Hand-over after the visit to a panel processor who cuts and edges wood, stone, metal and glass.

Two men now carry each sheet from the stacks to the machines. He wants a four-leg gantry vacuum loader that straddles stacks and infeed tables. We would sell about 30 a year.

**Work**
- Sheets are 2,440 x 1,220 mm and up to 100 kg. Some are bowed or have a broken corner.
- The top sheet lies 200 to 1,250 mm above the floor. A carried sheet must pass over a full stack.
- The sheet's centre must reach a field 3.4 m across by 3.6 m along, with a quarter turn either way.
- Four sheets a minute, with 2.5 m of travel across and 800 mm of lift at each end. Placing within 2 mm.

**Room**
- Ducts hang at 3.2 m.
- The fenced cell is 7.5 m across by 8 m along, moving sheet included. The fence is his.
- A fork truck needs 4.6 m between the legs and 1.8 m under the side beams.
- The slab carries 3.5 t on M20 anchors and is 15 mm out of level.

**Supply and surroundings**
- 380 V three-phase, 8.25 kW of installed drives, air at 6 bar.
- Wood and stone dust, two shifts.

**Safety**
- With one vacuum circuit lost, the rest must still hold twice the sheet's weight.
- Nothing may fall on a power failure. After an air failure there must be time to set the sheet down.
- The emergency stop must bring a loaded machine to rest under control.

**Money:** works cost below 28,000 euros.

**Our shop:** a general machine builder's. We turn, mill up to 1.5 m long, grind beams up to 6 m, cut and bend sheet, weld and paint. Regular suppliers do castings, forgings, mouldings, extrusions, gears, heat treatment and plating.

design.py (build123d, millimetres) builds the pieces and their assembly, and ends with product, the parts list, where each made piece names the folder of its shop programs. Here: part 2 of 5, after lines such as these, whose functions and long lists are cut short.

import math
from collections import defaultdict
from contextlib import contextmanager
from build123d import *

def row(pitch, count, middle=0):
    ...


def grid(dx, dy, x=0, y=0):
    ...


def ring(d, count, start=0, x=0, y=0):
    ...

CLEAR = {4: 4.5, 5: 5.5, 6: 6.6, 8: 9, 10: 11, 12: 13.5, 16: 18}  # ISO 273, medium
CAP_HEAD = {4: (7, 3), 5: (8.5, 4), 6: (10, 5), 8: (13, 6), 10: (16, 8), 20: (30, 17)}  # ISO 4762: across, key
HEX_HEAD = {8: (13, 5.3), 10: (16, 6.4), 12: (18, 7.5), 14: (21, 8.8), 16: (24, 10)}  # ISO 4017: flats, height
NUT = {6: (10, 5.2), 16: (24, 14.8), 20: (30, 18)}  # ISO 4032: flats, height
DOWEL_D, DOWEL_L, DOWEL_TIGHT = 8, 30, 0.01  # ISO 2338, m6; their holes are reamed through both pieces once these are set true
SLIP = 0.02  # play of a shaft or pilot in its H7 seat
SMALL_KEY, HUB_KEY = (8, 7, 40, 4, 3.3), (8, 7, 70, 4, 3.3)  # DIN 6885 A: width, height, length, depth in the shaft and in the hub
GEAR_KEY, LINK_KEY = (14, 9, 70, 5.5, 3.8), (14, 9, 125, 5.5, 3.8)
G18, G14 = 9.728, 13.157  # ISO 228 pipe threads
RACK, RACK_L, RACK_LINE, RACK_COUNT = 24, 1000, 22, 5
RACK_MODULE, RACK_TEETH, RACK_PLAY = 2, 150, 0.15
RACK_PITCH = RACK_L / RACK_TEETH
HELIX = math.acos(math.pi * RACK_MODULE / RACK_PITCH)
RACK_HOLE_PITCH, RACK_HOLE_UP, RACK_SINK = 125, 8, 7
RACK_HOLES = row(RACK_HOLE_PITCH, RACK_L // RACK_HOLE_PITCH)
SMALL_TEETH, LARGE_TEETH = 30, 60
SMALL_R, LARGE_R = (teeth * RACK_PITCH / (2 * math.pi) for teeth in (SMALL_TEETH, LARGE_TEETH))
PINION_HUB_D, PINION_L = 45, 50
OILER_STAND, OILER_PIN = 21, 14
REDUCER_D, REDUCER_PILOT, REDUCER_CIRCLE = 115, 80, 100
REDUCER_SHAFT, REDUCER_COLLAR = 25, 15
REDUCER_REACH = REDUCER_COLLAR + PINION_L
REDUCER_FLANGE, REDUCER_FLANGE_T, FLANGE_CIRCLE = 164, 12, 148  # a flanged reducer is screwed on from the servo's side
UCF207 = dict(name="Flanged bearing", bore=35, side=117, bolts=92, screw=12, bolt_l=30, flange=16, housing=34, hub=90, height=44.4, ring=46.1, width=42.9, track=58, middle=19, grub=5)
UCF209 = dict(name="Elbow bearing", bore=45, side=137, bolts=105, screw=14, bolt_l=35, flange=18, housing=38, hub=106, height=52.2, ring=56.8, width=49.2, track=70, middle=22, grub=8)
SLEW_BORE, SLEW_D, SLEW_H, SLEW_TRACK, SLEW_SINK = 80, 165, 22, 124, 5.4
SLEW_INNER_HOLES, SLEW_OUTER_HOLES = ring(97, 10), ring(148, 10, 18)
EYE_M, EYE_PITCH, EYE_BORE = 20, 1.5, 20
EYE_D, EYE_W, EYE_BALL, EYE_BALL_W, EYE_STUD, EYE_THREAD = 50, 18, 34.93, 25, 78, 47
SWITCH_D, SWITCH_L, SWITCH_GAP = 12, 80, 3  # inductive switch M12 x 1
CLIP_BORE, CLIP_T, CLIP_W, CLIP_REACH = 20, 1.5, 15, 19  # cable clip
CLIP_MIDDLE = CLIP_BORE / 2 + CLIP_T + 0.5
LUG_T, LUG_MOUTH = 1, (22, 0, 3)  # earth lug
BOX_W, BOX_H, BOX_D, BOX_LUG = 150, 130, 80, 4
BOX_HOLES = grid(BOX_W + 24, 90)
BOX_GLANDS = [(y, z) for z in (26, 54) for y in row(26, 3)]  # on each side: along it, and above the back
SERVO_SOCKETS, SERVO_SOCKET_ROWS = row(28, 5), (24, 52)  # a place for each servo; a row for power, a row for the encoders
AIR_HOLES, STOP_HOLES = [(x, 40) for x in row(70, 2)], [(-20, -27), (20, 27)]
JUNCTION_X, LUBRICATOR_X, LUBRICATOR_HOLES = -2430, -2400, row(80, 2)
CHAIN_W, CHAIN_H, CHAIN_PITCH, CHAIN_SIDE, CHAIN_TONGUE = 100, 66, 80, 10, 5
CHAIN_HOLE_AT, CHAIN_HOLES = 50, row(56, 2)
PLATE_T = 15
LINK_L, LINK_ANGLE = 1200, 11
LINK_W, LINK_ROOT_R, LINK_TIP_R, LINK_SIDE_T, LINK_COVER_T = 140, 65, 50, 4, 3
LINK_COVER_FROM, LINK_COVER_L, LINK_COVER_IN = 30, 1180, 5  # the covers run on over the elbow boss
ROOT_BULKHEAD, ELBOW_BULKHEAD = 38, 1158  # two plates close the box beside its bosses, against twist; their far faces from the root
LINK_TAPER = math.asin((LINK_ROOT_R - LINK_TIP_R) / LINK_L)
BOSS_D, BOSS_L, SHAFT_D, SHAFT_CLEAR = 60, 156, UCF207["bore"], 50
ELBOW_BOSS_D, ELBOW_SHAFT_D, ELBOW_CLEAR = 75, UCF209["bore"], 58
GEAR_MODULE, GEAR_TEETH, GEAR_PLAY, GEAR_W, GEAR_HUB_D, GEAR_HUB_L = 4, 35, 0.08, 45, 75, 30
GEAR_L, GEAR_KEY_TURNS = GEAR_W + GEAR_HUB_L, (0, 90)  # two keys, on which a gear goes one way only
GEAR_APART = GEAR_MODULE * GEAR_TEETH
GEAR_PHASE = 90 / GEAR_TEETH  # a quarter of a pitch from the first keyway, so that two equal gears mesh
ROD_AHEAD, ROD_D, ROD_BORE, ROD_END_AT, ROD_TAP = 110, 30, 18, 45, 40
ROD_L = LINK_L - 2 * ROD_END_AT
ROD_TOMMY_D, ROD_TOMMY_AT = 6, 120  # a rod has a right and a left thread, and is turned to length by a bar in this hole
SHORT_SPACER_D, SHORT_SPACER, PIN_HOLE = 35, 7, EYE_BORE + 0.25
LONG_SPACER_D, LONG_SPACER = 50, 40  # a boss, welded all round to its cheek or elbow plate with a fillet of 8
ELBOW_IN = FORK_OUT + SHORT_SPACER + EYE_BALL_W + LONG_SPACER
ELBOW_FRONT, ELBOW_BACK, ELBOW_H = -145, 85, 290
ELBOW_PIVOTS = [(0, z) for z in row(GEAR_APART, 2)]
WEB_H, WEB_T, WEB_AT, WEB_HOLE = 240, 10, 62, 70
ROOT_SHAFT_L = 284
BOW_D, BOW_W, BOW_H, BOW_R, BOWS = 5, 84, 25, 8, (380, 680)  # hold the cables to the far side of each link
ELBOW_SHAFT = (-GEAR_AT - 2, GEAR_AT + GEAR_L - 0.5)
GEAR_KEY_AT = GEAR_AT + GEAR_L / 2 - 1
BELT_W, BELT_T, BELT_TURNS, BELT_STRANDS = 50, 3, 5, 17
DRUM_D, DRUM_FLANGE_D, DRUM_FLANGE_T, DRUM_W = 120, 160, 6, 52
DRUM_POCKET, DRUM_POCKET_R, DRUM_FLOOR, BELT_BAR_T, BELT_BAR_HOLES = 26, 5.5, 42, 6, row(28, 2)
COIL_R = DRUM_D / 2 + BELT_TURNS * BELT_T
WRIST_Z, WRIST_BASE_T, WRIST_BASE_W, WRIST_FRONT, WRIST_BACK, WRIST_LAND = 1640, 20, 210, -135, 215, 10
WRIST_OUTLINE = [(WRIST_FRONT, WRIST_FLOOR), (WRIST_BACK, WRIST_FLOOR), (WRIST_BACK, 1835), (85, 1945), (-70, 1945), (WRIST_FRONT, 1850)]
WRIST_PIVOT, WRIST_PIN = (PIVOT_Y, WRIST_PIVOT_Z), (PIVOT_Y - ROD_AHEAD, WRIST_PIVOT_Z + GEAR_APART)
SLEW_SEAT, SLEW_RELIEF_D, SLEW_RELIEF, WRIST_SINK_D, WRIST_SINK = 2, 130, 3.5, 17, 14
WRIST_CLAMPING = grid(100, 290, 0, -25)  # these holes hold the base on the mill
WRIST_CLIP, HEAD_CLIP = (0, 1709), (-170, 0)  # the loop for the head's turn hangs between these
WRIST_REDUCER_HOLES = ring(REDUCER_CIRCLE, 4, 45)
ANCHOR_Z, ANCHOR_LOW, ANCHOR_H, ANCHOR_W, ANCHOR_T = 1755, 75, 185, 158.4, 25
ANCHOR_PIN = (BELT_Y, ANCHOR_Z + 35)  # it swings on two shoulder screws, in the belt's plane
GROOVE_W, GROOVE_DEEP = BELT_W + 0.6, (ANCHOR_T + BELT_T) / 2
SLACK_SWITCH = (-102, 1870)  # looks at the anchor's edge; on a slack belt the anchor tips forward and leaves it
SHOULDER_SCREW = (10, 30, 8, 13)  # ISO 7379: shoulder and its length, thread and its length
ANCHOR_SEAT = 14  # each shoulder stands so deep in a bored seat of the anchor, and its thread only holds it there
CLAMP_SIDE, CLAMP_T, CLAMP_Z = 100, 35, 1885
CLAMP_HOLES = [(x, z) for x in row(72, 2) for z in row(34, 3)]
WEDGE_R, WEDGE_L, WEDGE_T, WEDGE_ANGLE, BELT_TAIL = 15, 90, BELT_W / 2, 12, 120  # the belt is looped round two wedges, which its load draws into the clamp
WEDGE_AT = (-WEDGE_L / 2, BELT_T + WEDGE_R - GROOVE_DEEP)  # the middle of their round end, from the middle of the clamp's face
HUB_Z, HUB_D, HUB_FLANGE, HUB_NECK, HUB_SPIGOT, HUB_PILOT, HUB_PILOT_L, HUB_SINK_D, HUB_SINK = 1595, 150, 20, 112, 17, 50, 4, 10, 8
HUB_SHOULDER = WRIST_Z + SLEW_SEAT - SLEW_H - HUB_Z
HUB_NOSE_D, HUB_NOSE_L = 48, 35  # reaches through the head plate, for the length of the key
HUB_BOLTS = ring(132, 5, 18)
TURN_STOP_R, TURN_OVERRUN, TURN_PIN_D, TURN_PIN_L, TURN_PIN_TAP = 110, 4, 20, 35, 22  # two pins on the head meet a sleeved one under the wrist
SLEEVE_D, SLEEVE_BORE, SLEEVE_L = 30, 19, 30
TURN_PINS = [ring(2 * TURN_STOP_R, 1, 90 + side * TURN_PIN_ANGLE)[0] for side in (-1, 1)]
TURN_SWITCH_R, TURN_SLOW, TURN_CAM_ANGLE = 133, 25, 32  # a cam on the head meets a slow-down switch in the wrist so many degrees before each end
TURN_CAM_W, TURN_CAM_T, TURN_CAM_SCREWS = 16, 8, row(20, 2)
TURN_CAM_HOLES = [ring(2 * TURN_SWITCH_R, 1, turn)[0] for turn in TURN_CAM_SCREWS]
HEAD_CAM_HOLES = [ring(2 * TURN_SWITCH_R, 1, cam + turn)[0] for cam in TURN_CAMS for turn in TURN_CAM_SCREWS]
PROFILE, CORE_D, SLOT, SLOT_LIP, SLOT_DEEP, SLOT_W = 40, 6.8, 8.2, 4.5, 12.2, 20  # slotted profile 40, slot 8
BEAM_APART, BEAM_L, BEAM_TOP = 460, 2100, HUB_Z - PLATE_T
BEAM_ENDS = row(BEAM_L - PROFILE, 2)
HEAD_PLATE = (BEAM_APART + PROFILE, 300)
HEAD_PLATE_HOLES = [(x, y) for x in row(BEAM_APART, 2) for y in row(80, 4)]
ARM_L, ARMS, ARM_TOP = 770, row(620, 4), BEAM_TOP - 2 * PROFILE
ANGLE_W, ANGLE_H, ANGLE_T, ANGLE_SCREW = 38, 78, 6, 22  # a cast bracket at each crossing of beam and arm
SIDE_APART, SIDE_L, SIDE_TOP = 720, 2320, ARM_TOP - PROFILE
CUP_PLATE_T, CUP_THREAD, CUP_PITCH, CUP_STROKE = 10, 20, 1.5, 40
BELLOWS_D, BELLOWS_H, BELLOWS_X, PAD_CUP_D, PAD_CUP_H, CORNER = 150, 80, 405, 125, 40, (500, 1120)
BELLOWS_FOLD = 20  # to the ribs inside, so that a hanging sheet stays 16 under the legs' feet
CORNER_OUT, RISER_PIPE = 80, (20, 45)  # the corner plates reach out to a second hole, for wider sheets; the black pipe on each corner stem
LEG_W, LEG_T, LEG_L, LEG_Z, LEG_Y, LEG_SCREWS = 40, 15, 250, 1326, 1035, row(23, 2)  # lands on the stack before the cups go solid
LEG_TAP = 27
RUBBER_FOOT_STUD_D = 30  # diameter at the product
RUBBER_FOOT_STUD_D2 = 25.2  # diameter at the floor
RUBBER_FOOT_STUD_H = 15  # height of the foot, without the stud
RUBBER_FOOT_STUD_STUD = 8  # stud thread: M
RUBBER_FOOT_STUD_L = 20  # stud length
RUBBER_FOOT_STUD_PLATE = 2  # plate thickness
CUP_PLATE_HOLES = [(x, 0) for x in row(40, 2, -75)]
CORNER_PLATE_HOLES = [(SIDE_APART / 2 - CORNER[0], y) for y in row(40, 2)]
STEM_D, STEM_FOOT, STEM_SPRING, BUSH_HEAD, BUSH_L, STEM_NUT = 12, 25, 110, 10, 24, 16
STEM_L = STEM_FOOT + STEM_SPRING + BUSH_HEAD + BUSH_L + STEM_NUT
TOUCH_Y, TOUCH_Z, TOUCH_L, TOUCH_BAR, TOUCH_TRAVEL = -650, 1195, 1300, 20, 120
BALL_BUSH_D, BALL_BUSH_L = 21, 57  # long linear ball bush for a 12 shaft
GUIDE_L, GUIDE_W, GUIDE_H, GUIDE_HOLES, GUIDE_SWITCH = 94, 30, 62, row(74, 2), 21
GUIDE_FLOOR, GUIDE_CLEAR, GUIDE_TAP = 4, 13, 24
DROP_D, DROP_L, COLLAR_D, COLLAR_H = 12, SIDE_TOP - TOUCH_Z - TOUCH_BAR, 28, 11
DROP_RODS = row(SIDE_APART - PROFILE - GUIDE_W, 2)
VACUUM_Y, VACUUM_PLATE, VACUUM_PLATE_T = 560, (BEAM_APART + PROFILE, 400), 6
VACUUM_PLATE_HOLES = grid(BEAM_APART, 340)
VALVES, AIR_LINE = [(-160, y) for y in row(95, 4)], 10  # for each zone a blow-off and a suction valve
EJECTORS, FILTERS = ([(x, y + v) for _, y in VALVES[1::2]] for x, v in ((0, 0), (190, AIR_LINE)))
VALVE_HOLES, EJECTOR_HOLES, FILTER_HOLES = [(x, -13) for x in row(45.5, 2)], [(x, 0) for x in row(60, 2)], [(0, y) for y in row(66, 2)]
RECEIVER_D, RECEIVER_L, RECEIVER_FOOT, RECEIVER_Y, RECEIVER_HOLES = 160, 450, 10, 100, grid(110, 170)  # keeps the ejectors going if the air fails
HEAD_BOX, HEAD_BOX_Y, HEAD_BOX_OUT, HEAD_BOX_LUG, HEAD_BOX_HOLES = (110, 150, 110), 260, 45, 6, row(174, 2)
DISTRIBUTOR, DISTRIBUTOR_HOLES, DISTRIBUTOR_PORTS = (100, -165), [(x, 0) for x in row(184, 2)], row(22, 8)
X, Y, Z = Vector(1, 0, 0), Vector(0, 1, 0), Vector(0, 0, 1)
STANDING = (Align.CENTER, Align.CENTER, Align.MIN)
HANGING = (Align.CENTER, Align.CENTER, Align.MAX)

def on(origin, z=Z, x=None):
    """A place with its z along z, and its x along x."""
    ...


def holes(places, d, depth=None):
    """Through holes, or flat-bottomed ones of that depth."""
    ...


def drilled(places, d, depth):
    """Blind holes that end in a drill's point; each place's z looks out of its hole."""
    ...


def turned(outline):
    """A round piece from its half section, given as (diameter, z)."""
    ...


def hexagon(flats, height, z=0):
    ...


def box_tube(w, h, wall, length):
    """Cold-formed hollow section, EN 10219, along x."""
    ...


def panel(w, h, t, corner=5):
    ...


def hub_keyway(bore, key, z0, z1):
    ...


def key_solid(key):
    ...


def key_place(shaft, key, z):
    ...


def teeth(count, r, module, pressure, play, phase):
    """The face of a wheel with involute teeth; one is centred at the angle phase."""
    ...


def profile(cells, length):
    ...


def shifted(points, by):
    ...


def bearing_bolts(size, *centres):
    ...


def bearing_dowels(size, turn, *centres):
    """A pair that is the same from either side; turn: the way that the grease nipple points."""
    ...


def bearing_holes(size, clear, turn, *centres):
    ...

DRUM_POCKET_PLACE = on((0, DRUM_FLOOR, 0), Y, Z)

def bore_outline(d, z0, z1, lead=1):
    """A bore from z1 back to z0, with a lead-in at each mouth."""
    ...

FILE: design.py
# ================================================================ folding arm
def make_link_side():
    u, v = math.sin(LINK_TAPER), math.cos(LINK_TAPER)
    root, tip = [[(x + r * u, side * r * v) for side in (1, -1)] for x, r in ((0, LINK_ROOT_R), (LINK_L, LINK_TIP_R))]
    with BuildPart() as plate:
        with BuildSketch():
            with BuildLine():
                ThreePointArc(root[0], (-LINK_ROOT_R, 0), root[1])
                Line(root[1], tip[1])
                ThreePointArc(tip[1], (LINK_L + LINK_TIP_R, 0), tip[0])
                Line(tip[0], root[0])
            make_face()
        extrude(amount=LINK_SIDE_T, dir=Z)
        holes([(0, 0)], BOSS_D + 0.4)
        holes([(LINK_L, 0)], ELBOW_BOSS_D + 0.4)
    return plate.part


def make_link_cover():
    with BuildPart() as plate:
        Box(LINK_COVER_L, LINK_W - 2 * LINK_SIDE_T, LINK_COVER_T, align=STANDING)
    return plate.part


def bulkhead(x):
    inside = (LINK_ROOT_R - LINK_COVER_IN - LINK_COVER_T - x * math.sin(LINK_TAPER)) / math.cos(LINK_TAPER)
    with BuildPart() as plate:
        Box(math.floor(2 * inside), LINK_W - 2 * LINK_SIDE_T, LINK_COVER_T, align=STANDING)
    return plate.part


def make_root_bulkhead():
    return bulkhead(ROOT_BULKHEAD)


def make_elbow_bulkhead():
    return bulkhead(ELBOW_BULKHEAD)


def make_cable_bow():
    with BuildPart() as bow:
        with BuildLine(Plane.YZ) as path:
            FilletPolyline((-BOW_W / 2, 0), (-BOW_W / 2, BOW_H), (BOW_W / 2, BOW_H), (BOW_W / 2, 0), radius=BOW_R)
        with BuildSketch():
            with Locations((0, -BOW_W / 2)):
                Circle(BOW_D / 2)
        sweep(path=path.line)
    return bow.part


def shaft_outline(d, z0, z1, lead=1):
    return [(d - 2 * lead, z0), (d, z0 + lead), (d, z1 - lead), (d - 2 * lead, z1)]


def boss_set_place(d):
    return on((-d / 2, 0, 0), -X)


def boss(d, bore):
    with BuildPart() as piece:
        add(turned(shaft_outline(d, -BOSS_L / 2, BOSS_L / 2) + bore_outline(bore, -BOSS_L / 2, BOSS_L / 2)))
        with Locations(boss_set_place(d)):
            Cylinder(5, d / 2, align=HANGING, mode=Mode.SUBTRACT)
    return piece.part


def make_link_boss():
    return boss(BOSS_D, SHAFT_D)


def make_elbow_boss():
    with BuildPart() as piece:
        add(boss(ELBOW_BOSS_D, ELBOW_SHAFT_D))
        hub_keyway(ELBOW_SHAFT_D, LINK_KEY, -BOSS_L / 2, BOSS_L / 2)
    return piece.part


def make_pivot_shaft():
    return turned([(0, -ROOT_SHAFT_L / 2), *shaft_outline(SHAFT_D - SLIP, -ROOT_SHAFT_L / 2, ROOT_SHAFT_L / 2), (0, ROOT_SHAFT_L / 2)])


SHAFT_TAP_DEPTH = 26
LINK_KEY_PLACE = key_place(ELBOW_SHAFT_D, LINK_KEY, 0)
GEAR_KEY_PLACES = [Rot(0, 0, turn) * key_place(ELBOW_SHAFT_D, GEAR_KEY, GEAR_KEY_AT) for turn in GEAR_KEY_TURNS]


def make_elbow_shaft():
    with BuildPart() as shaft:
        add(turned([(0, ELBOW_SHAFT[0]), *shaft_outline(ELBOW_SHAFT_D - SLIP, *ELBOW_SHAFT), (0, ELBOW_SHAFT[1])]))
        for key, spots in ((LINK_KEY, [LINK_KEY_PLACE]), (GEAR_KEY, GEAR_KEY_PLACES)):
            with Locations(*spots):
                add(key_solid(key), mode=Mode.SUBTRACT)
        drilled([Pos(0, 0, ELBOW_SHAFT[1])], 10, SHAFT_TAP_DEPTH)
    return shaft.part


def make_elbow_gear():
    """Its teeth lie next to the bearing, its hub outside them."""
    with BuildPart() as gear:
        extrude(teeth(GEAR_TEETH, GEAR_APART / 2, GEAR_MODULE, math.radians(20), GEAR_PLAY, GEAR_PHASE), GEAR_W, dir=Z)
        Cylinder(GEAR_HUB_D / 2, GEAR_L, align=STANDING)
        add(turned([(0, 0), (0, GEAR_L), *bore_outline(ELBOW_SHAFT_D, 0, GEAR_L)]), mode=Mode.SUBTRACT)
        with Locations(*[Rot(0, 0, turn) for turn in GEAR_KEY_TURNS]):
            hub_keyway(ELBOW_SHAFT_D, GEAR_KEY, 0, GEAR_L)
    return gear.part


ELBOW_PINS = shifted(ELBOW_PIVOTS, (-ROD_AHEAD, 0))


def make_elbow_plate():
    with BuildPart() as plate:
        with Locations(((ELBOW_FRONT + ELBOW_BACK) / 2, 0)):
            add(panel(ELBOW_BACK - ELBOW_FRONT, ELBOW_H, PLATE_T, 20))
        bearing_holes(UCF209, ELBOW_CLEAR, 0, *ELBOW_PIVOTS)
        holes(ELBOW_PINS, PIN_HOLE)
    return plate.part


def make_elbow_web():
    with BuildPart() as plate:
        Box(2 * ELBOW_IN, WEB_H, WEB_T, align=STANDING)
        holes(ELBOW_PIVOTS, WEB_HOLE)  # a key reaches the set screws through these
    return plate.part


ROD_ENDS = [on((0, 0, z), Z * math.copysign(1, z)) for z in row(ROD_L, 2)]
ROD_TOMMY = on((0, ROD_D / 2, ROD_TOMMY_AT - ROD_L / 2), Y)


def make_levelling_rod():
    with BuildPart() as tube:
        Cylinder(ROD_D / 2, ROD_L)
        Hole(ROD_BORE / 2)
        holes(ROD_ENDS, EYE_M, ROD_TAP)
        holes([ROD_TOMMY], ROD_TOMMY_D)
    return tube.part


def spacer(d, length):
    with BuildPart() as sleeve:
        Cylinder(d / 2, length, align=STANDING)
        Hole(PIN_HOLE / 2)
    return sleeve.part


def make_short_spacer():
    return spacer(SHORT_SPACER_D, SHORT_SPACER)


def make_long_spacer():
    return spacer(LONG_SPACER_D, LONG_SPACER)


# ================================================================ wrist
def make_wrist_side():
    with BuildPart() as plate:
        with BuildSketch():
            Polygon(*WRIST_OUTLINE, align=None)
        extrude(amount=PLATE_T)
        bearing_holes(UCF207, SHAFT_CLEAR, 0, WRIST_PIVOT)
        holes([WRIST_PIN], EYE_BORE)
        holes([ANCHOR_PIN], SHOULDER_SCREW[0])
        holes([SLACK_SWITCH], SWITCH_D)
        holes([WRIST_CLIP], 4)
    return plate.part


WRIST_STOP, WRIST_SWITCH = (0, -TURN_STOP_R), (0, TURN_SWITCH_R)


def make_wrist_base():
    """Drawn upside down: the reducer stands on z = 0, and the bearing's seat looks along +z."""
    with BuildPart() as plate:
        with Locations((0, -(WRIST_FRONT + WRIST_BACK) / 2)):
            add(panel(WRIST_BASE_W, WRIST_BACK - WRIST_FRONT + 2 * WRIST_LAND, WRIST_BASE_T))
        with Locations((0, 0, WRIST_BASE_T)):
            Hole(SLEW_D / 2, SLEW_SEAT)
            CounterBoreHole(REDUCER_PILOT / 2, SLEW_RELIEF_D / 2, SLEW_RELIEF)
            with Locations(*WRIST_REDUCER_HOLES):
                CounterBoreHole(CLEAR[10] / 2, WRIST_SINK_D / 2, WRIST_SINK)
        holes(SLEW_OUTER_HOLES, 5)
        holes(WRIST_CLAMPING, CLEAR[8])
        holes([WRIST_STOP], CLEAR[10])
        holes([WRIST_SWITCH], SWITCH_D)
    return plate.part


ANCHOR_HOLES = shifted(CLAMP_HOLES, (0, CLAMP_Z - ANCHOR_Z))
WEDGE_KEEPER = (0, CLAMP_Z - ANCHOR_Z + WEDGE_AT[0] - WEDGE_R - BELT_T - 4)  # an M8 screw under the loop keeps it in when the belt is slack
ANCHOR_PINS, ANCHOR_PIN_DEPTH = [on((way * ANCHOR_W / 2, ANCHOR_PIN[1] - ANCHOR_Z, ANCHOR_T / 2), X * way) for way in (-1, 1)], 20
ANCHOR_SEAT_FLOORS = [pin * Pos(0, 0, -ANCHOR_SEAT) for pin in ANCHOR_PINS]


def make_belt_anchor():
    with BuildPart() as plate:
        with BuildSketch():
            Rectangle(ANCHOR_W, ANCHOR_LOW, align=(Align.CENTER, Align.MIN))
            Rectangle(CLAMP_SIDE, ANCHOR_H, align=(Align.CENTER, Align.MIN))
        extrude(amount=ANCHOR_T)
        with Locations((0, ANCHOR_H / 2, ANCHOR_T)):
            Box(GROOVE_W, ANCHOR_H, GROOVE_DEEP, align=HANGING, mode=Mode.SUBTRACT)
        holes(ANCHOR_HOLES + [WEDGE_KEEPER], 8)
        holes(ANCHOR_PINS, SHOULDER_SCREW[0], ANCHOR_SEAT)
        drilled(ANCHOR_SEAT_FLOORS, SHOULDER_SCREW[2], ANCHOR_PIN_DEPTH)
    return plate.part


CLAMP_SLOPE = Pos(0, *WEDGE_AT) * Rot(-WEDGE_ANGLE, 0, 0) * Pos(0, 0, WEDGE_R + BELT_T)


def make_belt_clamp():
    """It is screwed solid to the anchor; the floor of its groove slopes like the wedges."""
    with BuildPart() as block:
        Box(CLAMP_SIDE, CLAMP_SIDE, CLAMP_T, align=STANDING)
        with Locations(CLAMP_SLOPE):
            Box(GROOVE_W, 3 * CLAMP_SIDE, CLAMP_T, align=HANGING, mode=Mode.SUBTRACT)
        holes(CLAMP_HOLES, CLEAR[8])
    return block.part


def wedge_outline(r, back, slope):
    """A round end of that radius, a straight back along x, and a sloping face, each so long."""
    along = X.rotate(Axis.Z, -WEDGE_ANGLE)
    shoulder = Z.cross(along) * r
    with BuildSketch() as outline:
        with BuildLine():
            ThreePointArc(shoulder, (-r, 0), (0, -r))
            Polyline((0, -r), (back, -r), shoulder + along * slope, shoulder)
        make_face()
    return outline.sketch


def make_belt_wedge():
    with BuildPart() as wedge:
        extrude(wedge_outline(WEDGE_R, WEDGE_L, WEDGE_L), WEDGE_T, dir=Z)
    return wedge.part


# ================================================================ head
HUB_TOP = HUB_SHOULDER + HUB_SPIGOT
HUB_OUTLINE = [(HUB_NOSE_D - 2, -HUB_NOSE_L), (HUB_NOSE_D, 1 - HUB_NOSE_L), (HUB_NOSE_D, -HUB_PILOT_L), (HUB_PILOT - SLIP, 1 - HUB_PILOT_L), (HUB_PILOT - SLIP, 0),
               (HUB_D, 0), (HUB_D, HUB_FLANGE), (HUB_NECK, HUB_FLANGE), (HUB_NECK, HUB_SHOULDER),
               (SLEW_BORE - SLIP, HUB_SHOULDER), (SLEW_BORE - SLIP, HUB_TOP - 1), (SLEW_BORE - 2, HUB_TOP)]


def make_head_hub():
    with BuildPart() as hub:
        add(turned(HUB_OUTLINE + bore_outline(REDUCER_SHAFT, -HUB_NOSE_L, HUB_TOP)))
        hub_keyway(REDUCER_SHAFT, HUB_KEY, -HUB_NOSE_L, HUB_TOP)
        with Locations(*[on((x, y, 0), -Z) for x, y in SLEW_INNER_HOLES]):
            CounterBoreHole(CLEAR[5] / 2, HUB_SINK_D / 2, HUB_SINK)
        holes(HUB_BOLTS, 10)
    return hub.part


def make_head_plate():
    with BuildPart() as plate:
        add(panel(*HEAD_PLATE, PLATE_T, 10))
        Hole(HUB_PILOT / 2)
        holes(HUB_BOLTS + TURN_PINS, CLEAR[10])
        holes(HEAD_PLATE_HOLES, CLEAR[8])
        holes(HEAD_CAM_HOLES, CLEAR[6])
        holes([HEAD_CLIP], 4)
    return plate.part


def make_turn_cam():
    """It lies about the head's axis."""
    with BuildPart() as cam:
        with BuildSketch(Plane.XZ.rotated((0, 0, -TURN_CAM_ANGLE / 2))):
            with Locations((TURN_SWITCH_R, TURN_CAM_T / 2)):
                Rectangle(TURN_CAM_W, TURN_CAM_T)
        revolve(axis=Axis.Z, revolution_arc=TURN_CAM_ANGLE)
        holes(TURN_CAM_HOLES, 6)
    return cam.part


TURN_PIN_FOOT = on((0, 0, 0), -Z)


def make_turn_stop_pin():
    with BuildPart() as pin:
        Cylinder(TURN_PIN_D / 2, TURN_PIN_L, align=STANDING)
        drilled([TURN_PIN_FOOT], 10, TURN_PIN_TAP)
    return pin.part


BEAM_HOLES = [on((x, PROFILE / 2, z), Y) for x in BEAM_ENDS for z in row(PROFILE, 2)]
END_BEAM_L, CORE_TAP = BEAM_APART - PROFILE, 26
END_BEAM_TAPS = [on((x, 0, z), X * math.copysign(1, x)) for x in row(END_BEAM_L, 2) for z in row(PROFILE, 2)]


def make_main_beam():
    with BuildPart() as beam:
        add(profile(2, BEAM_L))
        holes(BEAM_HOLES, CLEAR[8])
    return beam.part


def make_end_beam():
    with BuildPart() as beam:
        add(profile(2, END_BEAM_L))
        holes(END_BEAM_TAPS, 8, CORE_TAP)
    return beam.part


def make_cross_arm():
    with BuildPart() as arm:
        add(profile(1, ARM_L))
        holes([(x, 0) for x in row(BEAM_APART, 2)], CLEAR[8])
    return arm.part


def make_side_rail():
    with BuildPart() as rail:
        add(profile(1, SIDE_L))
        holes([(x, 0) for x in ARMS], CLEAR[8])
    return rail.part


def make_cup_plate():
    with BuildPart() as plate:
        with BuildSketch():
            SlotCenterPoint((CUP_PLATE_HOLES[0][0] / 2, 0), (0, 0), PROFILE)
        extrude(amount=CUP_PLATE_T)
        Hole(CUP_THREAD / 2)
        holes(CUP_PLATE_HOLES, CLEAR[8])
    return plate.part


def make_corner_plate():
    foot = CORNER_PLATE_HOLES[0][0]
    with BuildPart() as plate:
        with BuildSketch():
            SlotCenterPoint(((foot + CORNER_OUT) / 2, 0), (CORNER_OUT, 0), PROFILE)
            with Locations((foot, 0)):
                RectangleRounded(PROFILE + 4, 2 * PROFILE - 8, 5)
        extrude(amount=CUP_PLATE_T)
        holes([(0, 0), (CORNER_OUT, 0)], CUP_THREAD)
        holes(CORNER_PLATE_HOLES, CLEAR[8])
    return plate.part


LEG_HOLES = [(SIDE_TOP - PROFILE / 2 - LEG_Z, y) for y in LEG_SCREWS]
LEG_SOLE = on((0, 0, LEG_T / 2), -X)


def make_stop_leg():
    with BuildPart() as bar:
        Box(LEG_L, LEG_W, LEG_T, align=(Align.MIN, Align.CENTER, Align.MIN))
        holes(LEG_HOLES, CLEAR[8])
        drilled([LEG_SOLE], RUBBER_FOOT_STUD_STUD, LEG_TAP)
    return bar.part


VACUUM_M4 = [p for spots, pattern in ((VALVES, VALVE_HOLES), (EJECTORS, EJECTOR_HOLES), (FILTERS, FILTER_HOLES), ([DISTRIBUTOR], DISTRIBUTOR_HOLES)) for spot in spots for p in shifted(pattern, spot)]


def make_vacuum_plate():
    with BuildPart() as plate:
        add(panel(*VACUUM_PLATE, VACUUM_PLATE_T, 10))
        holes(VACUUM_PLATE_HOLES, CLEAR[8])
        holes(shifted(RECEIVER_HOLES, (0, RECEIVER_Y)), CLEAR[6])
        holes(VACUUM_M4, 4)
    return plate.part


GUIDE_SCREWS = [on((x, GUIDE_W / 2, GUIDE_H - PROFILE / 2), Y) for x in GUIDE_HOLES]


def make_rod_guide():
    with BuildPart() as block:
        Box(GUIDE_L, GUIDE_W, GUIDE_H, align=STANDING)
        with Locations((0, 0, GUIDE_H)):
            CounterBoreHole(GUIDE_CLEAR / 2, BALL_BUSH_D / 2, GUIDE_H - GUIDE_FLOOR)
        with Locations((GUIDE_SWITCH, 0, GUIDE_H)):
            CounterBoreHole(SWITCH_D / 2, GUIDE_CLEAR / 2, GUIDE_H - GUIDE_TAP)
        holes(GUIDE_SCREWS, CLEAR[8])
    return block.part


DROP_FOOT, DROP_TOP, DROP_TAP_DEPTH = on((0, 0, 0), -Z), Pos(0, 0, DROP_L), 20


def make_drop_rod():
    with BuildPart() as rod:
        Cylinder(DROP_D / 2, DROP_L, align=STANDING)
        drilled([DROP_FOOT], 6, DROP_TAP_DEPTH)
        drilled([DROP_TOP], 8, DROP_TAP_DEPTH)
    return rod.part


TOUCH_WALL, TOUCH_ACCESS, TOUCH_HOLES = 2, 11, [on((x, 0, -TOUCH_BAR / 2), -Z) for x in DROP_RODS]


def make_touch_bar():
    with BuildPart() as bar:
        add(box_tube(TOUCH_BAR, TOUCH_BAR, TOUCH_WALL, TOUCH_L))
        with Locations(*TOUCH_HOLES):  # the screw's head lies inside
            CounterBoreHole(CLEAR[6] / 2, TOUCH_ACCESS / 2, TOUCH_BAR / 2)
    return bar.part


# ================================================================ bought fasteners
def make_cap_screw(d, length):
    across, key = CAP_HEAD[d]
    with BuildPart() as screw:
        add(turned([(0, -length), (d - 1.2, -length), (d, 0.6 - length), (d, 0), (across, 0), (across, 0.9 * d), (across - 0.2 * d, d), (0, d)]))
        add(hexagon(key, d, 0.45 * d), mode=Mode.SUBTRACT)
    return screw.part


def make_hex_bolt(d, length):
    with BuildPart() as bolt:
        add(turned([(0, -length), (d - 1.2, -length), (d, 0.6 - length), (d, 0), (0, 0)]))
        add(hexagon(*HEX_HEAD[d]))
    return bolt.part


def make_button_screw(d, length):
    with BuildPart() as screw:
        add(turned([(0, -length), (d, -length), (d, 0), (1.75 * d, 0), (1.75 * d, 0.5), (1.5 * d, 1.6), (0.8 * d, 0.55 * d), (0, 0.55 * d)]))
        add(hexagon(4, d, 1.3), mode=Mode.SUBTRACT)
    return screw.part


def make_set_screw(d, length):
    with BuildPart() as screw:
        add(turned([(0, -length), (d - 1.2, -length), (d, 0.6 - length), (d, 0), (0, 0)]))
        add(hexagon(d / 2, d, -0.4 * length), mode=Mode.SUBTRACT)
    return screw.part


def make_shoulder_screw():
    """The shoulder seats on z = 0."""
    d, length, thread, tail = SHOULDER_SCREW
    with BuildPart() as screw:
        add(turned([(0, -tail), (thread, -tail), (thread, 0), (d - 0.03, 0), (d - 0.03, length), (16, length), (16, length + 7), (0, length + 7)]))
        add(hexagon(5, 7, length + 3), mode=Mode.SUBTRACT)
    return screw.part

def make_nut(d, sizes=NUT):
    with BuildPart() as nut:
        add(hexagon(*sizes[d]))
        Hole(d / 2)
    return nut.part


def make_washer(bore, across, t):
    return turned([(bore, 0), (across, 0), (across, t), (bore, t)])


def make_dowel():
    return turned([(0, 0), *shaft_outline(DOWEL_D + DOWEL_TIGHT, 0, DOWEL_L, 0.5), (0, DOWEL_L)])


ANGLE_SEATS = [on((ANGLE_T, 0, z), X, Y) for z in row(PROFILE, 2, PROFILE)] + [Pos(ANGLE_SCREW, 0, ANGLE_T)]


def make_angle_bracket():
    """Its long leg lies on x = 0, its short one on z = 0."""
    with BuildPart() as bracket:
        with BuildSketch(Plane.XZ):
            Polygon((0, 0), (ANGLE_W, 0), (ANGLE_W, ANGLE_T), (ANGLE_T, ANGLE_H), (0, ANGLE_H), align=None)
        extrude(amount=ANGLE_W / 2, both=True)
        with Locations((ANGLE_T, 0, ANGLE_T)):
            Box(ANGLE_W, ANGLE_W - 8, ANGLE_H, align=(Align.MIN, Align.CENTER, Align.MIN), mode=Mode.SUBTRACT)
        holes(ANGLE_SEATS, CLEAR[8], ANGLE_T)
    return bracket.part


def make_slot_nut():
    half = [(3.9, 1.2), (3.9, 0), (6.75, 0), (6.75, -4), (4.35, -6.4)]
    with BuildPart() as nut:
        with BuildSketch(Plane.YZ):
            Polygon(*half, *[(-u, v) for u, v in half[::-1]], align=None)
        extrude(amount=11, both=True)
        Hole(4)
    return nut.part


# ================================================================ bought guides and gearing
def rail_bar(size, length, play=0):
    w, waist, h = size["w"] / 2 + play, size["waist"] / 2 + play, size["h"]
    half = [(w, -play), (w, 0.45 * h), (waist, 0.58 * h), (waist, 0.68 * h), (w, 0.8 * h), (w, 0.95 * h + play), (w - 0.05 * h, h + play)]
    with BuildPart() as bar:
        with BuildSketch(Plane.YZ):
            Polygon(*half, *[(-u, v) for u, v in half[::-1]], align=None)
        extrude(amount=length / 2, both=True)
    return bar.part


def make_rail(size, places):
    with BuildPart() as rail:
        add(rail_bar(size, size["pitch"] * len(places)))
        with Locations(*[(x, 0, size["h"]) for x in places]):
            CounterBoreHole(size["screw"] / 2 + 0.5, size["head"] / 2, size["sink"], size["h"])
    return rail.part


def make_block(size):
    with BuildPart() as block:
        with Locations((0, 0, size["gap"])):
            Box(size["steel_l"], size["block_w"], size["top"] - size["gap"], align=STANDING)
            Box(size["block_l"], size["block_w"] - 2, size["top"] - size["gap"] - 2, align=STANDING)  # end caps with wipers
        with Locations(on((size["block_l"] / 2, 0, size["top"] - 9), X)):  # grease nipple
            Cylinder(4, 12, align=STANDING)
        add(rail_bar(size, size["block_l"], 0.05), mode=Mode.SUBTRACT)
        holes([(x, y, size["top"]) for x, y in grid(size["holes"], size["holes"])], size["screw"], size["deep"])
    return block.part


RACK_PRESSURE = math.atan(math.tan(math.radians(20)) / math.cos(HELIX))


def make_rack():
    """Along x with its back on z = 0; a tooth is centred on x = 0."""
    root = RACK_LINE - 1.25 * RACK_MODULE
    top, low = (RACK_PITCH / 4 + (RACK_LINE - z) * math.tan(RACK_PRESSURE) for z in (RACK, root))
    edge = [(x + u, z) for x in row(RACK_PITCH, RACK_TEETH + 5) for u, z in ((-low, root), (-top, RACK), (top, RACK), (low, root))]
    slant = Vector(-math.tan(HELIX), 1, 0) * RACK
    section = Face(Wire.make_polygon([Vector(x, 0, z) - slant for x, z in [(edge[0][0], 0), (edge[-1][0], 0), *edge[::-1]]]))
    with BuildPart() as rack:
        Box(RACK_L - 0.2, RACK, RACK, align=STANDING)
        with Locations(*[on((x, -RACK / 2, RACK_HOLE_UP), -Y) for x in RACK_HOLES]):
            CounterBoreHole(3.5, 5.5, RACK_SINK, RACK)
        add(Solid.extrude(section, 2 * slant), mode=Mode.INTERSECT)
    return rack.part


def helical_wheel(count, r, z, play, bore):
    """Teeth from z to z + RACK; halfway up, a gap is centred on +x."""
    twist = math.degrees(RACK * math.tan(HELIX) / r)
    face = Pos(0, 0, z) * teeth(count, r, RACK_MODULE, RACK_PRESSURE, play, 180 / count - twist / 2)
    return Solid.extrude_linear_with_rotation(face, (0, 0, z), (0, 0, RACK), twist) - Solid.make_cylinder(bore / 2, RACK, Plane.XY.offset(z))


def make_pinion(count, r):
    """It lies as it sits on the reducer, whose face is z = 0."""
    with BuildPart() as blank:
        with Locations((0, 0, -REDUCER_COLLAR)):
            Cylinder(PINION_HUB_D / 2, PINION_L, align=HANGING)
        Hole(REDUCER_SHAFT / 2)
        hub_keyway(REDUCER_SHAFT, SMALL_KEY, -REDUCER_REACH, 0)
    with BuildPart() as pinion:
        add([blank.part, helical_wheel(count, r, -REDUCER_REACH, RACK_PLAY, PINION_HUB_D)])
    return pinion.part


OILER_END = -OILER_STAND - RACK


def make_oiler_axle():
    """It takes oil at the end of its stud, or in the side of its collar."""
    return turned([(0, 16), (10, 16), (10, 0), (24, 0), (24, 0.1 - OILER_STAND), (OILER_PIN, 0.1 - OILER_STAND), (OILER_PIN, OILER_END - 0.1), (24, OILER_END - 0.1), (24, OILER_END - 4), (0, OILER_END - 4)])


def make_oiler_hub():
    return turned([(OILER_PIN + 0.06, OILER_END), (44, OILER_END), (44, -OILER_STAND), (OILER_PIN + 0.06, -OILER_STAND)])


def make_oiler_felt():
    return helical_wheel(SMALL_TEETH, SMALL_R, OILER_END, RACK_PLAY, 44)


def servo_holes(servo):
    return ring(servo["circle"], 4, 45)


def make_reducer_case(servo):
    """Its face is z = 0 and its shaft looks along -z; the servo stands on its far end."""
    side, length = max(servo["side"], REDUCER_D), servo["reducer"]
    stages = length - 75
    with BuildPart() as case:
        add(turned([(0, -5), (REDUCER_PILOT - 2, -5), (REDUCER_PILOT - SLIP, -4), (REDUCER_PILOT - SLIP, 0), (REDUCER_D, 0), (REDUCER_D, 36), (REDUCER_D - 4, 38), (REDUCER_D - 4, length - 40), (0, length - 40)]))
        with Locations((0, 0, length - 40)):
            add(panel(side, side, 40, 10))
        if servo["flanged"]:
            Cylinder(REDUCER_FLANGE / 2, REDUCER_FLANGE_T, align=STANDING)
            holes(ring(FLANGE_CIRCLE, 4), CLEAR[8])
        else:
            holes([on((x, y, 0), -Z) for x, y in ring(REDUCER_CIRCLE, 4, 45)], 10, 18)
        add(turned([(0, -5), (35.06, -5), (35.06, 15), (80, 15), (80, stages), (30.06, stages), (30.06, stages + 10), (56, stages + 10), (56, length - 6), (servo["pilot"], length - 6), (servo["pilot"], length), (0, length)]), mode=Mode.SUBTRACT)
        holes([(x, y, length) for x, y in servo_holes(servo)], servo["screw"], 18)
    return case.part


def output_end(servo):
    return 0.5 - REDUCER_COLLAR - servo["output"]


def output_key(servo):
    return key_place(REDUCER_SHAFT, servo["key"], -REDUCER_COLLAR - servo["output"] / 2)


def make_reducer_output(servo):
    """Output shaft and planet carrier."""
    end, top = output_end(servo), servo["reducer"] - 87
    with BuildPart() as shaft:
        add(turned([(0, end + 22), (10, end + 22), (10, end), (REDUCER_SHAFT - 2, end), (REDUCER_SHAFT - SLIP, end + 1), (REDUCER_SHAFT - SLIP, -REDUCER_COLLAR), (35, -REDUCER_COLLAR), (35, 15.05), (76, 15.05), (76, top), (0, top)]))
        with Locations(output_key(servo)):
            add(key_solid(servo["key"]), mode=Mode.SUBTRACT)
    return shaft.part


def make_reducer_input(servo):
    """Sun shaft with the clamp hub for the servo."""
    floor = -servo["reach"] - 2
    outline = [(0, -86.5), (20, -86.5), (20, -80), (40, -80), (40, -75.05), (30, -75.05), (30, -64.95), (48, -64.95), (48, -10), (servo["shaft"], -10), (servo["shaft"], floor), (0, floor)]
    return turned([(d, servo["reducer"] + z) for d, z in outline])


def servo_plugs(servo):
    """Where the power and the encoder lead leave."""
    return [(servo["side"] / 2 + 22, 0, servo["length"] - z) for z in (65, 20)]


def make_servo_stator(servo):
    side, length, flange = servo["side"], servo["length"], servo["flange"]
    with BuildPart() as case:
        add(panel(side, side, flange, 6))
        Cylinder((servo["pilot"] - SLIP) / 2, 5, align=HANGING)
        with BuildSketch(Plane.XY.offset(flange)):
            Rectangle(side, side)
            with Locations(*grid(side, side)):  # flutes, along which a key reaches the screws
                RectangleRounded(0.38 * side, 0.38 * side, 6, mode=Mode.SUBTRACT)
            with PolarLocations(side / 2, 2, 90), GridLocations(1, side / 8, 1, 4):  # cooling grooves
                Rectangle(6, 4, mode=Mode.SUBTRACT)
        extrude(amount=length - flange - 40)
        with Locations((0, 0, length - 40)):  # encoder cap
            Cylinder(0.42 * side, 40, align=STANDING)
        with Locations(*[on(plug, X) for plug in servo_plugs(servo)]):
            Cylinder(12, 22 + 0.15 * side, align=HANGING)
        holes(servo_holes(servo), CLEAR[servo["screw"]])
        add(servo_core(servo, 0.05, 1), mode=Mode.SUBTRACT)
    return case.part


def servo_core(servo, play=0.0, gap=0.0):
    shaft, core, end = servo["shaft"] + play, servo["side"] / 2 + gap, servo["length"] - 55
    return turned([(0, -servo["reach"]), (shaft, -servo["reach"]), (shaft, 25 - play), (core, 25 - play), (core, end + play), (shaft, end + play), (shaft, end + 20 + gap), (0, end + 20 + gap)])


def make_bearing_housing(size):
    track, middle, neck = size["track"], size["middle"], size["ring"] + 0.1
    half = [(track + 8, 10), (neck, 10), (neck, 5.05), (track + 0.1, 5.05)]
    inside = [(track + 8, 0), *[(d, middle - z) for d, z in half], *[(d, middle + z) for d, z in half[::-1]], (track + 8, size["housing"])]
    with BuildPart() as housing:
        add(panel(size["side"], size["side"], size["flange"], (size["side"] - size["bolts"]) / 2))
        with Locations((0, 0, size["flange"])):
            Cone(size["hub"] / 2, size["hub"] / 2 - 4, size["housing"] - size["flange"], align=STANDING)
        with Locations(on((0, 0, middle + 6), X)):  # grease nipple
            Cylinder(3.5, size["hub"] / 2 + 7, align=STANDING)
        add(turned([(0, 0), *inside, (0, size["housing"])]), mode=Mode.SUBTRACT)
        holes(bearing_bolts(size, (0, 0)), size["screw"] + 2)
        holes(bearing_dowels(size, 0, (0, 0)), DOWEL_D)
    return housing.part


def grub_place(size):
    return on(((size["bore"] - SLIP) / 2 + 6, 0, size["height"] - size["grub"]), X)


def make_bearing_ring(size):
    """The row of balls is drawn as one ridge."""
    bore, outside, track, top = (size[word] for word in ("bore", "ring", "track", "height"))
    start, (low, high) = top - size["width"], row(10, 2, size["middle"])
    with BuildPart() as inner:
        add(turned([(bore, start), (outside, start), (outside, low), (track, low), (track, high), (outside, high), (outside, top), (bore, top)]))
        holes([grub_place(size)], 8, 10)
    return inner.part


def make_ball_bush():
    """The balls are drawn as a plain bore."""
    return turned(shaft_outline(BALL_BUSH_D - 2 * SLIP, 0, BALL_BUSH_L, 0.5) + bore_outline(DROP_D + 2 * SLIP, 0, BALL_BUSH_L))


def make_slew_outer_ring():
    with BuildPart() as outer:
        add(turned([(SLEW_TRACK + 0.5, 0), (SLEW_D - 2, 0), (SLEW_D - SLIP, 1), (SLEW_D - SLIP, SLEW_H), (SLEW_TRACK + 0.5, SLEW_H), (SLEW_TRACK + 0.5, 17), (SLEW_TRACK + 12.5, SLEW_H / 2), (SLEW_TRACK + 0.5, 5)]))
        with Locations(*[(x, y, SLEW_H) for x, y in SLEW_OUTER_HOLES]):
            CounterBoreHole(2.75, 4.75, SLEW_SINK)
    return outer.part


def make_slew_inner_ring():
    with BuildPart() as inner:
        add(turned([(SLEW_BORE, 0), (SLEW_TRACK + 0.4, 0), (SLEW_TRACK + 0.4, 5), (SLEW_TRACK + 12.4, SLEW_H / 2), (SLEW_TRACK + 0.4, 17), (SLEW_TRACK + 0.4, SLEW_H), (SLEW_BORE, SLEW_H)]))
        holes(SLEW_INNER_HOLES, 5)
    return inner.part


def make_rod_end_eye():
    """The ball's bore runs along y, the stud along -z."""
    with BuildPart() as eye:
        Cylinder(EYE_D / 2, EYE_W, rotation=(90, 0, 0))
        add(turned([(0, -21), (EYE_M + 2, -21), (EYE_M + 2, -28), (EYE_M, EYE_THREAD - EYE_STUD), (EYE_M, 1 - EYE_STUD), (EYE_M - 2, -EYE_STUD), (0, -EYE_STUD)]))
        Sphere(EYE_BALL / 2 + 0.03, mode=Mode.SUBTRACT)
    return eye.part


def make_rod_end_ball():
    with BuildPart() as ball:
        Sphere(EYE_BALL / 2)
        Box(EYE_BALL + 1, EYE_BALL_W, EYE_BALL + 1, mode=Mode.INTERSECT)
        Cylinder(EYE_BORE / 2 + 0.01, EYE_BALL, rotation=(90, 0, 0), mode=Mode.SUBTRACT)
    return ball.part


def make_buffer_stud(size):
    d, thread, stud = size
    return turned([(0, -stud), (thread, -stud), (thread, 0), (d, 0), (d, 2.5), (0, 2.5)])


def make_buffer_rubber(size):
    d = size[0]
    return turned([(0, 2.5), (d, 2.5), (d, d - 3), (d - 6, d), (0, d)])


def make_rubber_foot_stud_stud():
    with BuildPart() as stud:
        with Locations((0, 0, RUBBER_FOOT_STUD_L / 2)):
            Cylinder(RUBBER_FOOT_STUD_STUD / 2, RUBBER_FOOT_STUD_L)
        chamfer(stud.edges().group_by(Axis.Z)[-1], RUBBER_FOOT_STUD_STUD * 0.1)
        with Locations((0, 0, -RUBBER_FOOT_STUD_PLATE / 2)):
            Cylinder(RUBBER_FOOT_STUD_D / 2 - 1, RUBBER_FOOT_STUD_PLATE)
    return stud.part


def make_rubber_foot_stud_foot():
    with BuildPart() as foot:
        with Locations((0, 0, -RUBBER_FOOT_STUD_H / 2)):
            Cone(RUBBER_FOOT_STUD_D2 / 2, RUBBER_FOOT_STUD_D / 2, RUBBER_FOOT_STUD_H)
        fillet(foot.edges().group_by(Axis.Z)[0], 0.06 * RUBBER_FOOT_STUD_D)
        with Locations((0, 0, -RUBBER_FOOT_STUD_PLATE / 2)):
            Cylinder(RUBBER_FOOT_STUD_D / 2 - 1, RUBBER_FOOT_STUD_PLATE, mode=Mode.SUBTRACT)  # rubber reaches round the plate's edge
    return foot.part


def make_stop_sleeve():
    return turned([(SLEEVE_BORE, 0), (SLEEVE_D, 0), (SLEEVE_D, SLEEVE_L), (SLEEVE_BORE, SLEEVE_L)])


# ================================================================ bought belt and chains
def make_belt_coil():
    """The turns on the drum, and the end that goes under the bar."""
    with BuildPart() as coil:
        add(turned([(d, z) for d, side in ((DRUM_D, 1), (2 * COIL_R, -1)) for z in row(side * BELT_W, 2)]))
        with Locations(DRUM_POCKET_PLACE):
            Box(BELT_W - 4, DRUM_POCKET - 4, BELT_T, align=STANDING)
            with Locations((0, DRUM_POCKET / 2 - BELT_T / 2, 0)):
                Box(BELT_W - 10, BELT_T, DRUM_D / 2 - DRUM_FLOOR + 1, align=STANDING)
            holes([(u, 0, BELT_T) for u in BELT_BAR_HOLES], CLEAR[6], BELT_T)
    return coil.part


BELT_END_L = WEDGE_L + 15


def make_belt_end():
    """The loop round the wedges, with its tail."""
    with BuildPart() as end:
        with BuildSketch():
            add(wedge_outline(WEDGE_R + BELT_T, BELT_END_L, BELT_TAIL))
            add(wedge_outline(WEDGE_R, BELT_END_L + 10, BELT_TAIL + 10), mode=Mode.SUBTRACT)
        extrude(amount=BELT_W / 2, both=True, dir=Z)
    return end.part


def chain_pins(chain):
    """Place and heading of each pin; the bend's middle is at x = 0, the lower run lies on z = 0."""
    r, mid = chain["r"], CHAIN_H / 2
    count = round(math.pi * r / CHAIN_PITCH)
    low = [((-k * CHAIN_PITCH, mid), 0) for k in range(chain["low"], 0, -1)]
    bend = [((r * math.sin(math.pi * k / count), mid + r - r * math.cos(math.pi * k / count)), 180 * k / count) for k in range(count + 1)]
    return low + bend + [((-k * CHAIN_PITCH, mid + 2 * r), 180) for k in range(1, chain["high"] + 1)]


def chain_ends(chain):
    """The middle between the screws of the fixed and of the moving end."""
    return [(-chain[run] * CHAIN_PITCH - CHAIN_HOLE_AT, z) for run, z in (("low", 0), ("high", 2 * chain["r"]))]


def make_cable_chain(chain, moving):
    """The run that lies in the tray, or the bend with the upper run, which is towed; each is drawn in one piece"""
    pins, inside = chain_pins(chain), CHAIN_W / 2 - CHAIN_SIDE
    edge = lambda h: [Vector(p) + Vector(0, h).rotate(Axis.Z, turn) for p, turn in pins]
    links = [Location((Vector(p) + Vector(q)) / 2, (0, 0, (a + b) / 2)) for (p, a), (q, b) in zip(pins, pins[1:])]
    bars = [link * Pos(0, v) for link in links for v in row(CHAIN_H - 18, 2)]
    bars = [at for at in bars if (at.position.Y > CHAIN_H + 25 if moving else at.position.Y < CHAIN_H - 8)]
    end, floor = chain_ends(chain)[moving]
    with BuildSketch() as band:
        Polygon(*edge(-CHAIN_H / 2), *edge(CHAIN_H / 2)[::-1], align=None)
        with Locations((end + CHAIN_HOLE_AT - CHAIN_PITCH / 2, floor + CHAIN_H / 2)):
            Rectangle(CHAIN_PITCH + 2, CHAIN_H)
        split(bisect_by=Plane((0, CHAIN_H + 0.5 * moving, 0), z_dir=Y), keep=Keep.TOP if moving else Keep.BOTTOM)
        with Locations(*[Location(p, (0, 0, turn)) * Pos(0, CHAIN_H / 2) for p, turn in pins]):  # the gaps that let it bend
            RegularPolygon(14, 4, mode=Mode.SUBTRACT)
        with Locations(*[p for p, _ in pins]):  # hollow pins
            Circle(8, mode=Mode.SUBTRACT)
    with BuildPart() as tongue:
        Box(50, 2 * inside, CHAIN_TONGUE, align=STANDING)
        holes([(0, y) for y in CHAIN_HOLES], CLEAR[6])
    cheek, bar = Solid.extrude(band.faces().sort_by(SortBy.AREA)[-1], Z * CHAIN_SIDE), Solid.make_box(44, 6, 2 * inside, Plane((-22, -3, -inside)))
    solids = [Pos(0, 0, z) * cheek for z in (inside, -CHAIN_W / 2)] + [at * bar for at in bars]
    with BuildPart() as body:
        add([Rot(90, 0, 0) * solid for solid in solids] + [Pos(end, 0, floor) * tongue.part])
    return body.part


# ================================================================ bought electrics and pneumatics
def make_cable_clip():
    """The cables run along x, beside its screw."""
    with BuildPart() as clip:
        with BuildSketch(Plane.YZ):
            with Locations((-6, 0)):
                Rectangle(CLIP_REACH + 8, 2 * CLIP_T, align=(Align.MIN, Align.MIN))
            with Locations((CLIP_REACH, CLIP_MIDDLE)):
                Circle(CLIP_BORE / 2 + CLIP_T)
                Circle(CLIP_BORE / 2, mode=Mode.SUBTRACT)
        extrude(amount=CLIP_W / 2, both=True)
        Hole(CLEAR[4] / 2)
    return clip.part


def make_earth_lug():
    with BuildPart() as lug:
        with BuildSketch():
            SlotCenterPoint((4, 0), (8, 0), 12)
        extrude(amount=LUG_T)
        with Locations(on(LUG_MOUTH, X)):
            Cylinder(2.8, 12, align=HANGING)
        Hole(3.2)
    return lug.part


def make_switch():
    """Its sensing face is z = 0."""
    return turned([(0, 0), (SWITCH_D, 0), (SWITCH_D, SWITCH_L - 10), (9, SWITCH_L - 10), (9, SWITCH_L), (0, SWITCH_L)])


def box_gland(k, side):
    return on((side * (BOX_W / 2 + 20), *BOX_GLANDS[k]), X * side)


def box_case():
    with BuildPart() as box:
        add(panel(BOX_W + 44, 110, BOX_LUG))
        add(panel(BOX_W, BOX_H, BOX_D - 14, 8))
        with Locations((0, 0, BOX_D - 14)):  # lid
            add(panel(BOX_W + 3, BOX_H + 3, 14, 9))
            holes([(x, y, 14) for x, y in grid(BOX_W - 20, BOX_H - 20)], 8, 3)
        with Locations((0, 0, 3)):
            Box(BOX_W - 6, BOX_H - 6, BOX_D - 9, align=STANDING, mode=Mode.SUBTRACT)
        holes(BOX_HOLES, CLEAR[6])
    return box.part


def make_terminal_box():
    with BuildPart() as box:
        add(box_case())
        with Locations((0, 0, 3)):
            Box(BOX_W - 20, 35, 7.5, align=STANDING)  # rail
            with GridLocations(12, 1, 8, 1):  # terminals
                Box(11, 50, 42, align=STANDING)
        with Locations(*[box_gland(k, side) for k in range(len(BOX_GLANDS)) for side in (-1, 1)]):
            Cylinder(11.5, 20, align=HANGING)
    return box.part


def servo_socket(k, kind):
    return on((SERVO_SOCKETS[k], BOX_H / 2 + 25, SERVO_SOCKET_ROWS[kind]), Y)


def make_servo_box():
    """The cabinet's leads plug into its lid, the servos' into its top."""
    with BuildPart() as box:
        add(box_case())
        with Locations(*[servo_socket(k, kind) for k in range(len(SERVO_SOCKETS)) for kind in (0, 1)]):
            Cylinder(12, 27, align=HANGING)
        with Locations(*[(x, y, BOX_D) for x in SERVO_SOCKETS for y in row(50, 2)]):
            Cylinder(12, 20, align=STANDING)
            holes([(0, 0, 20)], 19, 12)
    return box.part


HEAD_BOX_GLANDS = [on((-HEAD_BOX_OUT - 20, -HEAD_BOX[1] / 2 - 20, 30), -Y), on((HEAD_BOX[0] / 2 - HEAD_BOX_OUT + 20, 30, 45), X)]


def make_head_box():
    w, length, h = HEAD_BOX
    with BuildPart() as box:
        add(panel(PROFILE, length + 42, HEAD_BOX_LUG))
        with Locations((-HEAD_BOX_OUT, 0)):
            add(panel(w, length, h - 14, 8))
            with Locations((0, 0, h - 14)):  # lid
                add(panel(w + 3, length + 3, 14, 9))
                holes([(x, y, 14) for x, y in grid(w - 20, length - 20)], 8, 3)
            with Locations((0, 0, HEAD_BOX_LUG)):
                Box(w - 6, length - 6, h - 12, align=STANDING, mode=Mode.SUBTRACT)
        with Locations(*HEAD_BOX_GLANDS):
            Cylinder(10, 20, align=HANGING)
        holes([(0, y) for y in HEAD_BOX_HOLES], CLEAR[8])
    return box.part


def make_stop_box():
    with BuildPart() as box:
        add(panel(68, 68, 53, 6))
        holes([(x, y, 53) for x, y in STOP_HOLES], 9, 49)
        holes(STOP_HOLES, CLEAR[4])
    return box.part


def make_stop_button():
    return turned([(0, 53), (29.5, 53), (29.5, 64), (20, 64), (20, 73), (40, 73), (40, 87), (28, 92), (0, 92)])


AIR_PORTS = [on((way * 48, 0, 32), X * way) for way in (-1, 1)]  # from the mains, and to the machine


def make_air_unit():
    with BuildPart() as unit:
        with Locations((0, 30)):
            add(panel(95, 50, 4))
        with Locations((0, 0, 4)):
            Box(56, 50, 56, align=STANDING)
        with Locations(on((0, 0, 32), Y)):
            add(turned([(0, -125), (24, -125), (46, -105), (46, 0), (34, 0), (34, 65), (0, 65)]))  # bowl and knob
        with Locations((0, 0, 60)):  # gauge
            Cylinder(21, 22, align=STANDING)
        with Locations(*AIR_PORTS):
            Cylinder(9, 20, align=HANGING)
        holes(AIR_HOLES, CLEAR[6])
    return unit.part


def make_lubricator_pump():
    with BuildPart() as pump:
        add(panel(110, 50, 4))
        with Locations((0, 20, 4)):
            Box(60, 90, 80, align=STANDING)
        holes([(x, 0) for x in LUBRICATOR_HOLES], CLEAR[6])
    return pump.part


def make_lubricator_tank():
    with BuildPart() as tank:
        with Locations(on((0, 65, 50), Y)):
            add(panel(75, 60, 95, 12))
            with Locations((0, 0, 3)):
                Box(67, 50, 89, align=STANDING, mode=Mode.SUBTRACT)
    return tank.part


def make_profile_cap(cells):
    with BuildPart() as cap:
        add(panel(PROFILE, cells * PROFILE, 4, 3))
        for y, d in zip(row(PROFILE, cells), (CORE_D + 0.02, CORE_D - 0.8)):  # one peg grips, a second keeps it square; the ribs are drawn plain
            with Locations((0, y)):
                Cylinder(d / 2, 8, align=HANGING)
    return cap.part


def make_tube_plug():
    """Its ribs are drawn plain"""
    with BuildPart() as plug:
        add(panel(TOUCH_BAR, TOUCH_BAR, 4, 2 * TOUCH_WALL))
        with Locations((0, 0, -12)):
            add(panel(TOUCH_BAR - 2 * TOUCH_WALL + 0.02, TOUCH_BAR - 2 * TOUCH_WALL + 0.02, 12, TOUCH_WALL))
    return plug.part


COLLAR_SET_PLACE = on((DROP_D / 2 + 8, 0, COLLAR_H / 2), X)


def make_collar():
    with BuildPart() as collar:
        Cylinder(COLLAR_D / 2, COLLAR_H, align=STANDING)
        Hole(DROP_D / 2 + 0.01)
        holes([COLLAR_SET_PLACE], 6, 10)
    return collar.part


BUSH_Z = STEM_FOOT + STEM_SPRING


def make_holder_bush():
    """The bush of a cup holder stands as it does on its stem, whose lower end is z = 0."""
    with BuildPart() as bush:
        add(hexagon(27, BUSH_HEAD, BUSH_Z))
        with Locations((0, 0, BUSH_Z + BUSH_HEAD)):
            Cylinder(CUP_THREAD / 2, BUSH_L, align=STANDING)
            Hole(STEM_D / 2 + 0.03)
    return bush.part


def make_holder_stem():
    stop, nut = BUSH_Z - CUP_STROKE, STEM_L - STEM_NUT
    return turned([(G14, 0), (24, 0), (24, STEM_FOOT), (18, STEM_FOOT), (18, stop), (STEM_D, stop), (STEM_D, nut), (17, nut), (17, STEM_L), (G18, STEM_L), (G18, STEM_L - 9), (6, STEM_L - 9), (6, 12), (G14, 12)])


def make_holder_spring():
    return turned([(19, 0), (23, 0), (23, STEM_SPRING), (19, STEM_SPRING)])


def make_cup_fitting():
    with BuildPart() as fitting:
        add(turned([(0, 9.5), (G14, 9.5), (G14, 0), (0, 0)]))
        add(hexagon(22, 6, -6))
        with Locations((0, 0, -6)):
            Cylinder(30, 4, align=HANGING)
        Hole(3)
    return fitting.part


def make_bellows_cup():
    outside = [(66, -10), (112, -24), (BELLOWS_D - 6, -44), (BELLOWS_D - 6, -50), (112, -60), (BELLOWS_D, 3 - BELLOWS_H), (BELLOWS_D, -BELLOWS_H)]
    inside = [(BELLOWS_D - 8, -BELLOWS_H), (100, -60), (BELLOWS_D - 16, -47), (106, -28), (62, -16), (6, -16), (6, -10)]
    with BuildPart() as cup:
        add(turned(outside + inside))
        with Locations((0, 0, -16)), PolarLocations(19, 6):  # ribs that bear the sheet
            Box(22, 5, BELLOWS_H - BELLOWS_FOLD - 16, align=HANGING)
    return cup.part


def make_flat_cup():
    outside = [(PAD_CUP_D - 20, -10), (PAD_CUP_D, -18), (PAD_CUP_D, 5 - PAD_CUP_H), (PAD_CUP_D - 8, -PAD_CUP_H)]
    return turned(outside + [(PAD_CUP_D - 26, -PAD_CUP_H), (PAD_CUP_D - 34, -24), (6, -24), (6, -10)])


ELBOW_MOUTH = (24, 0, 15)


STRAIGHT_MOUTH = Pos(0, 0, 20)


def make_push_in_fitting():
    with BuildPart() as fitting:
        add(turned([(5.5, -6), (G18, -6), (G18, 0), (13, 0), (13, 20), (8, 20), (8, 4), (5.5, 4)]))
        add(hexagon(14, 4))
        Hole(2.75)
    return fitting.part


def make_port_piece(d, length):
    """G1/8 outside at its foot, and inside at its top."""
    return turned([(5.5, -6), (G18, -6), (G18, 0), (d, 0), (d, length), (G18, length), (G18, length - 8), (5.5, length - 8)])
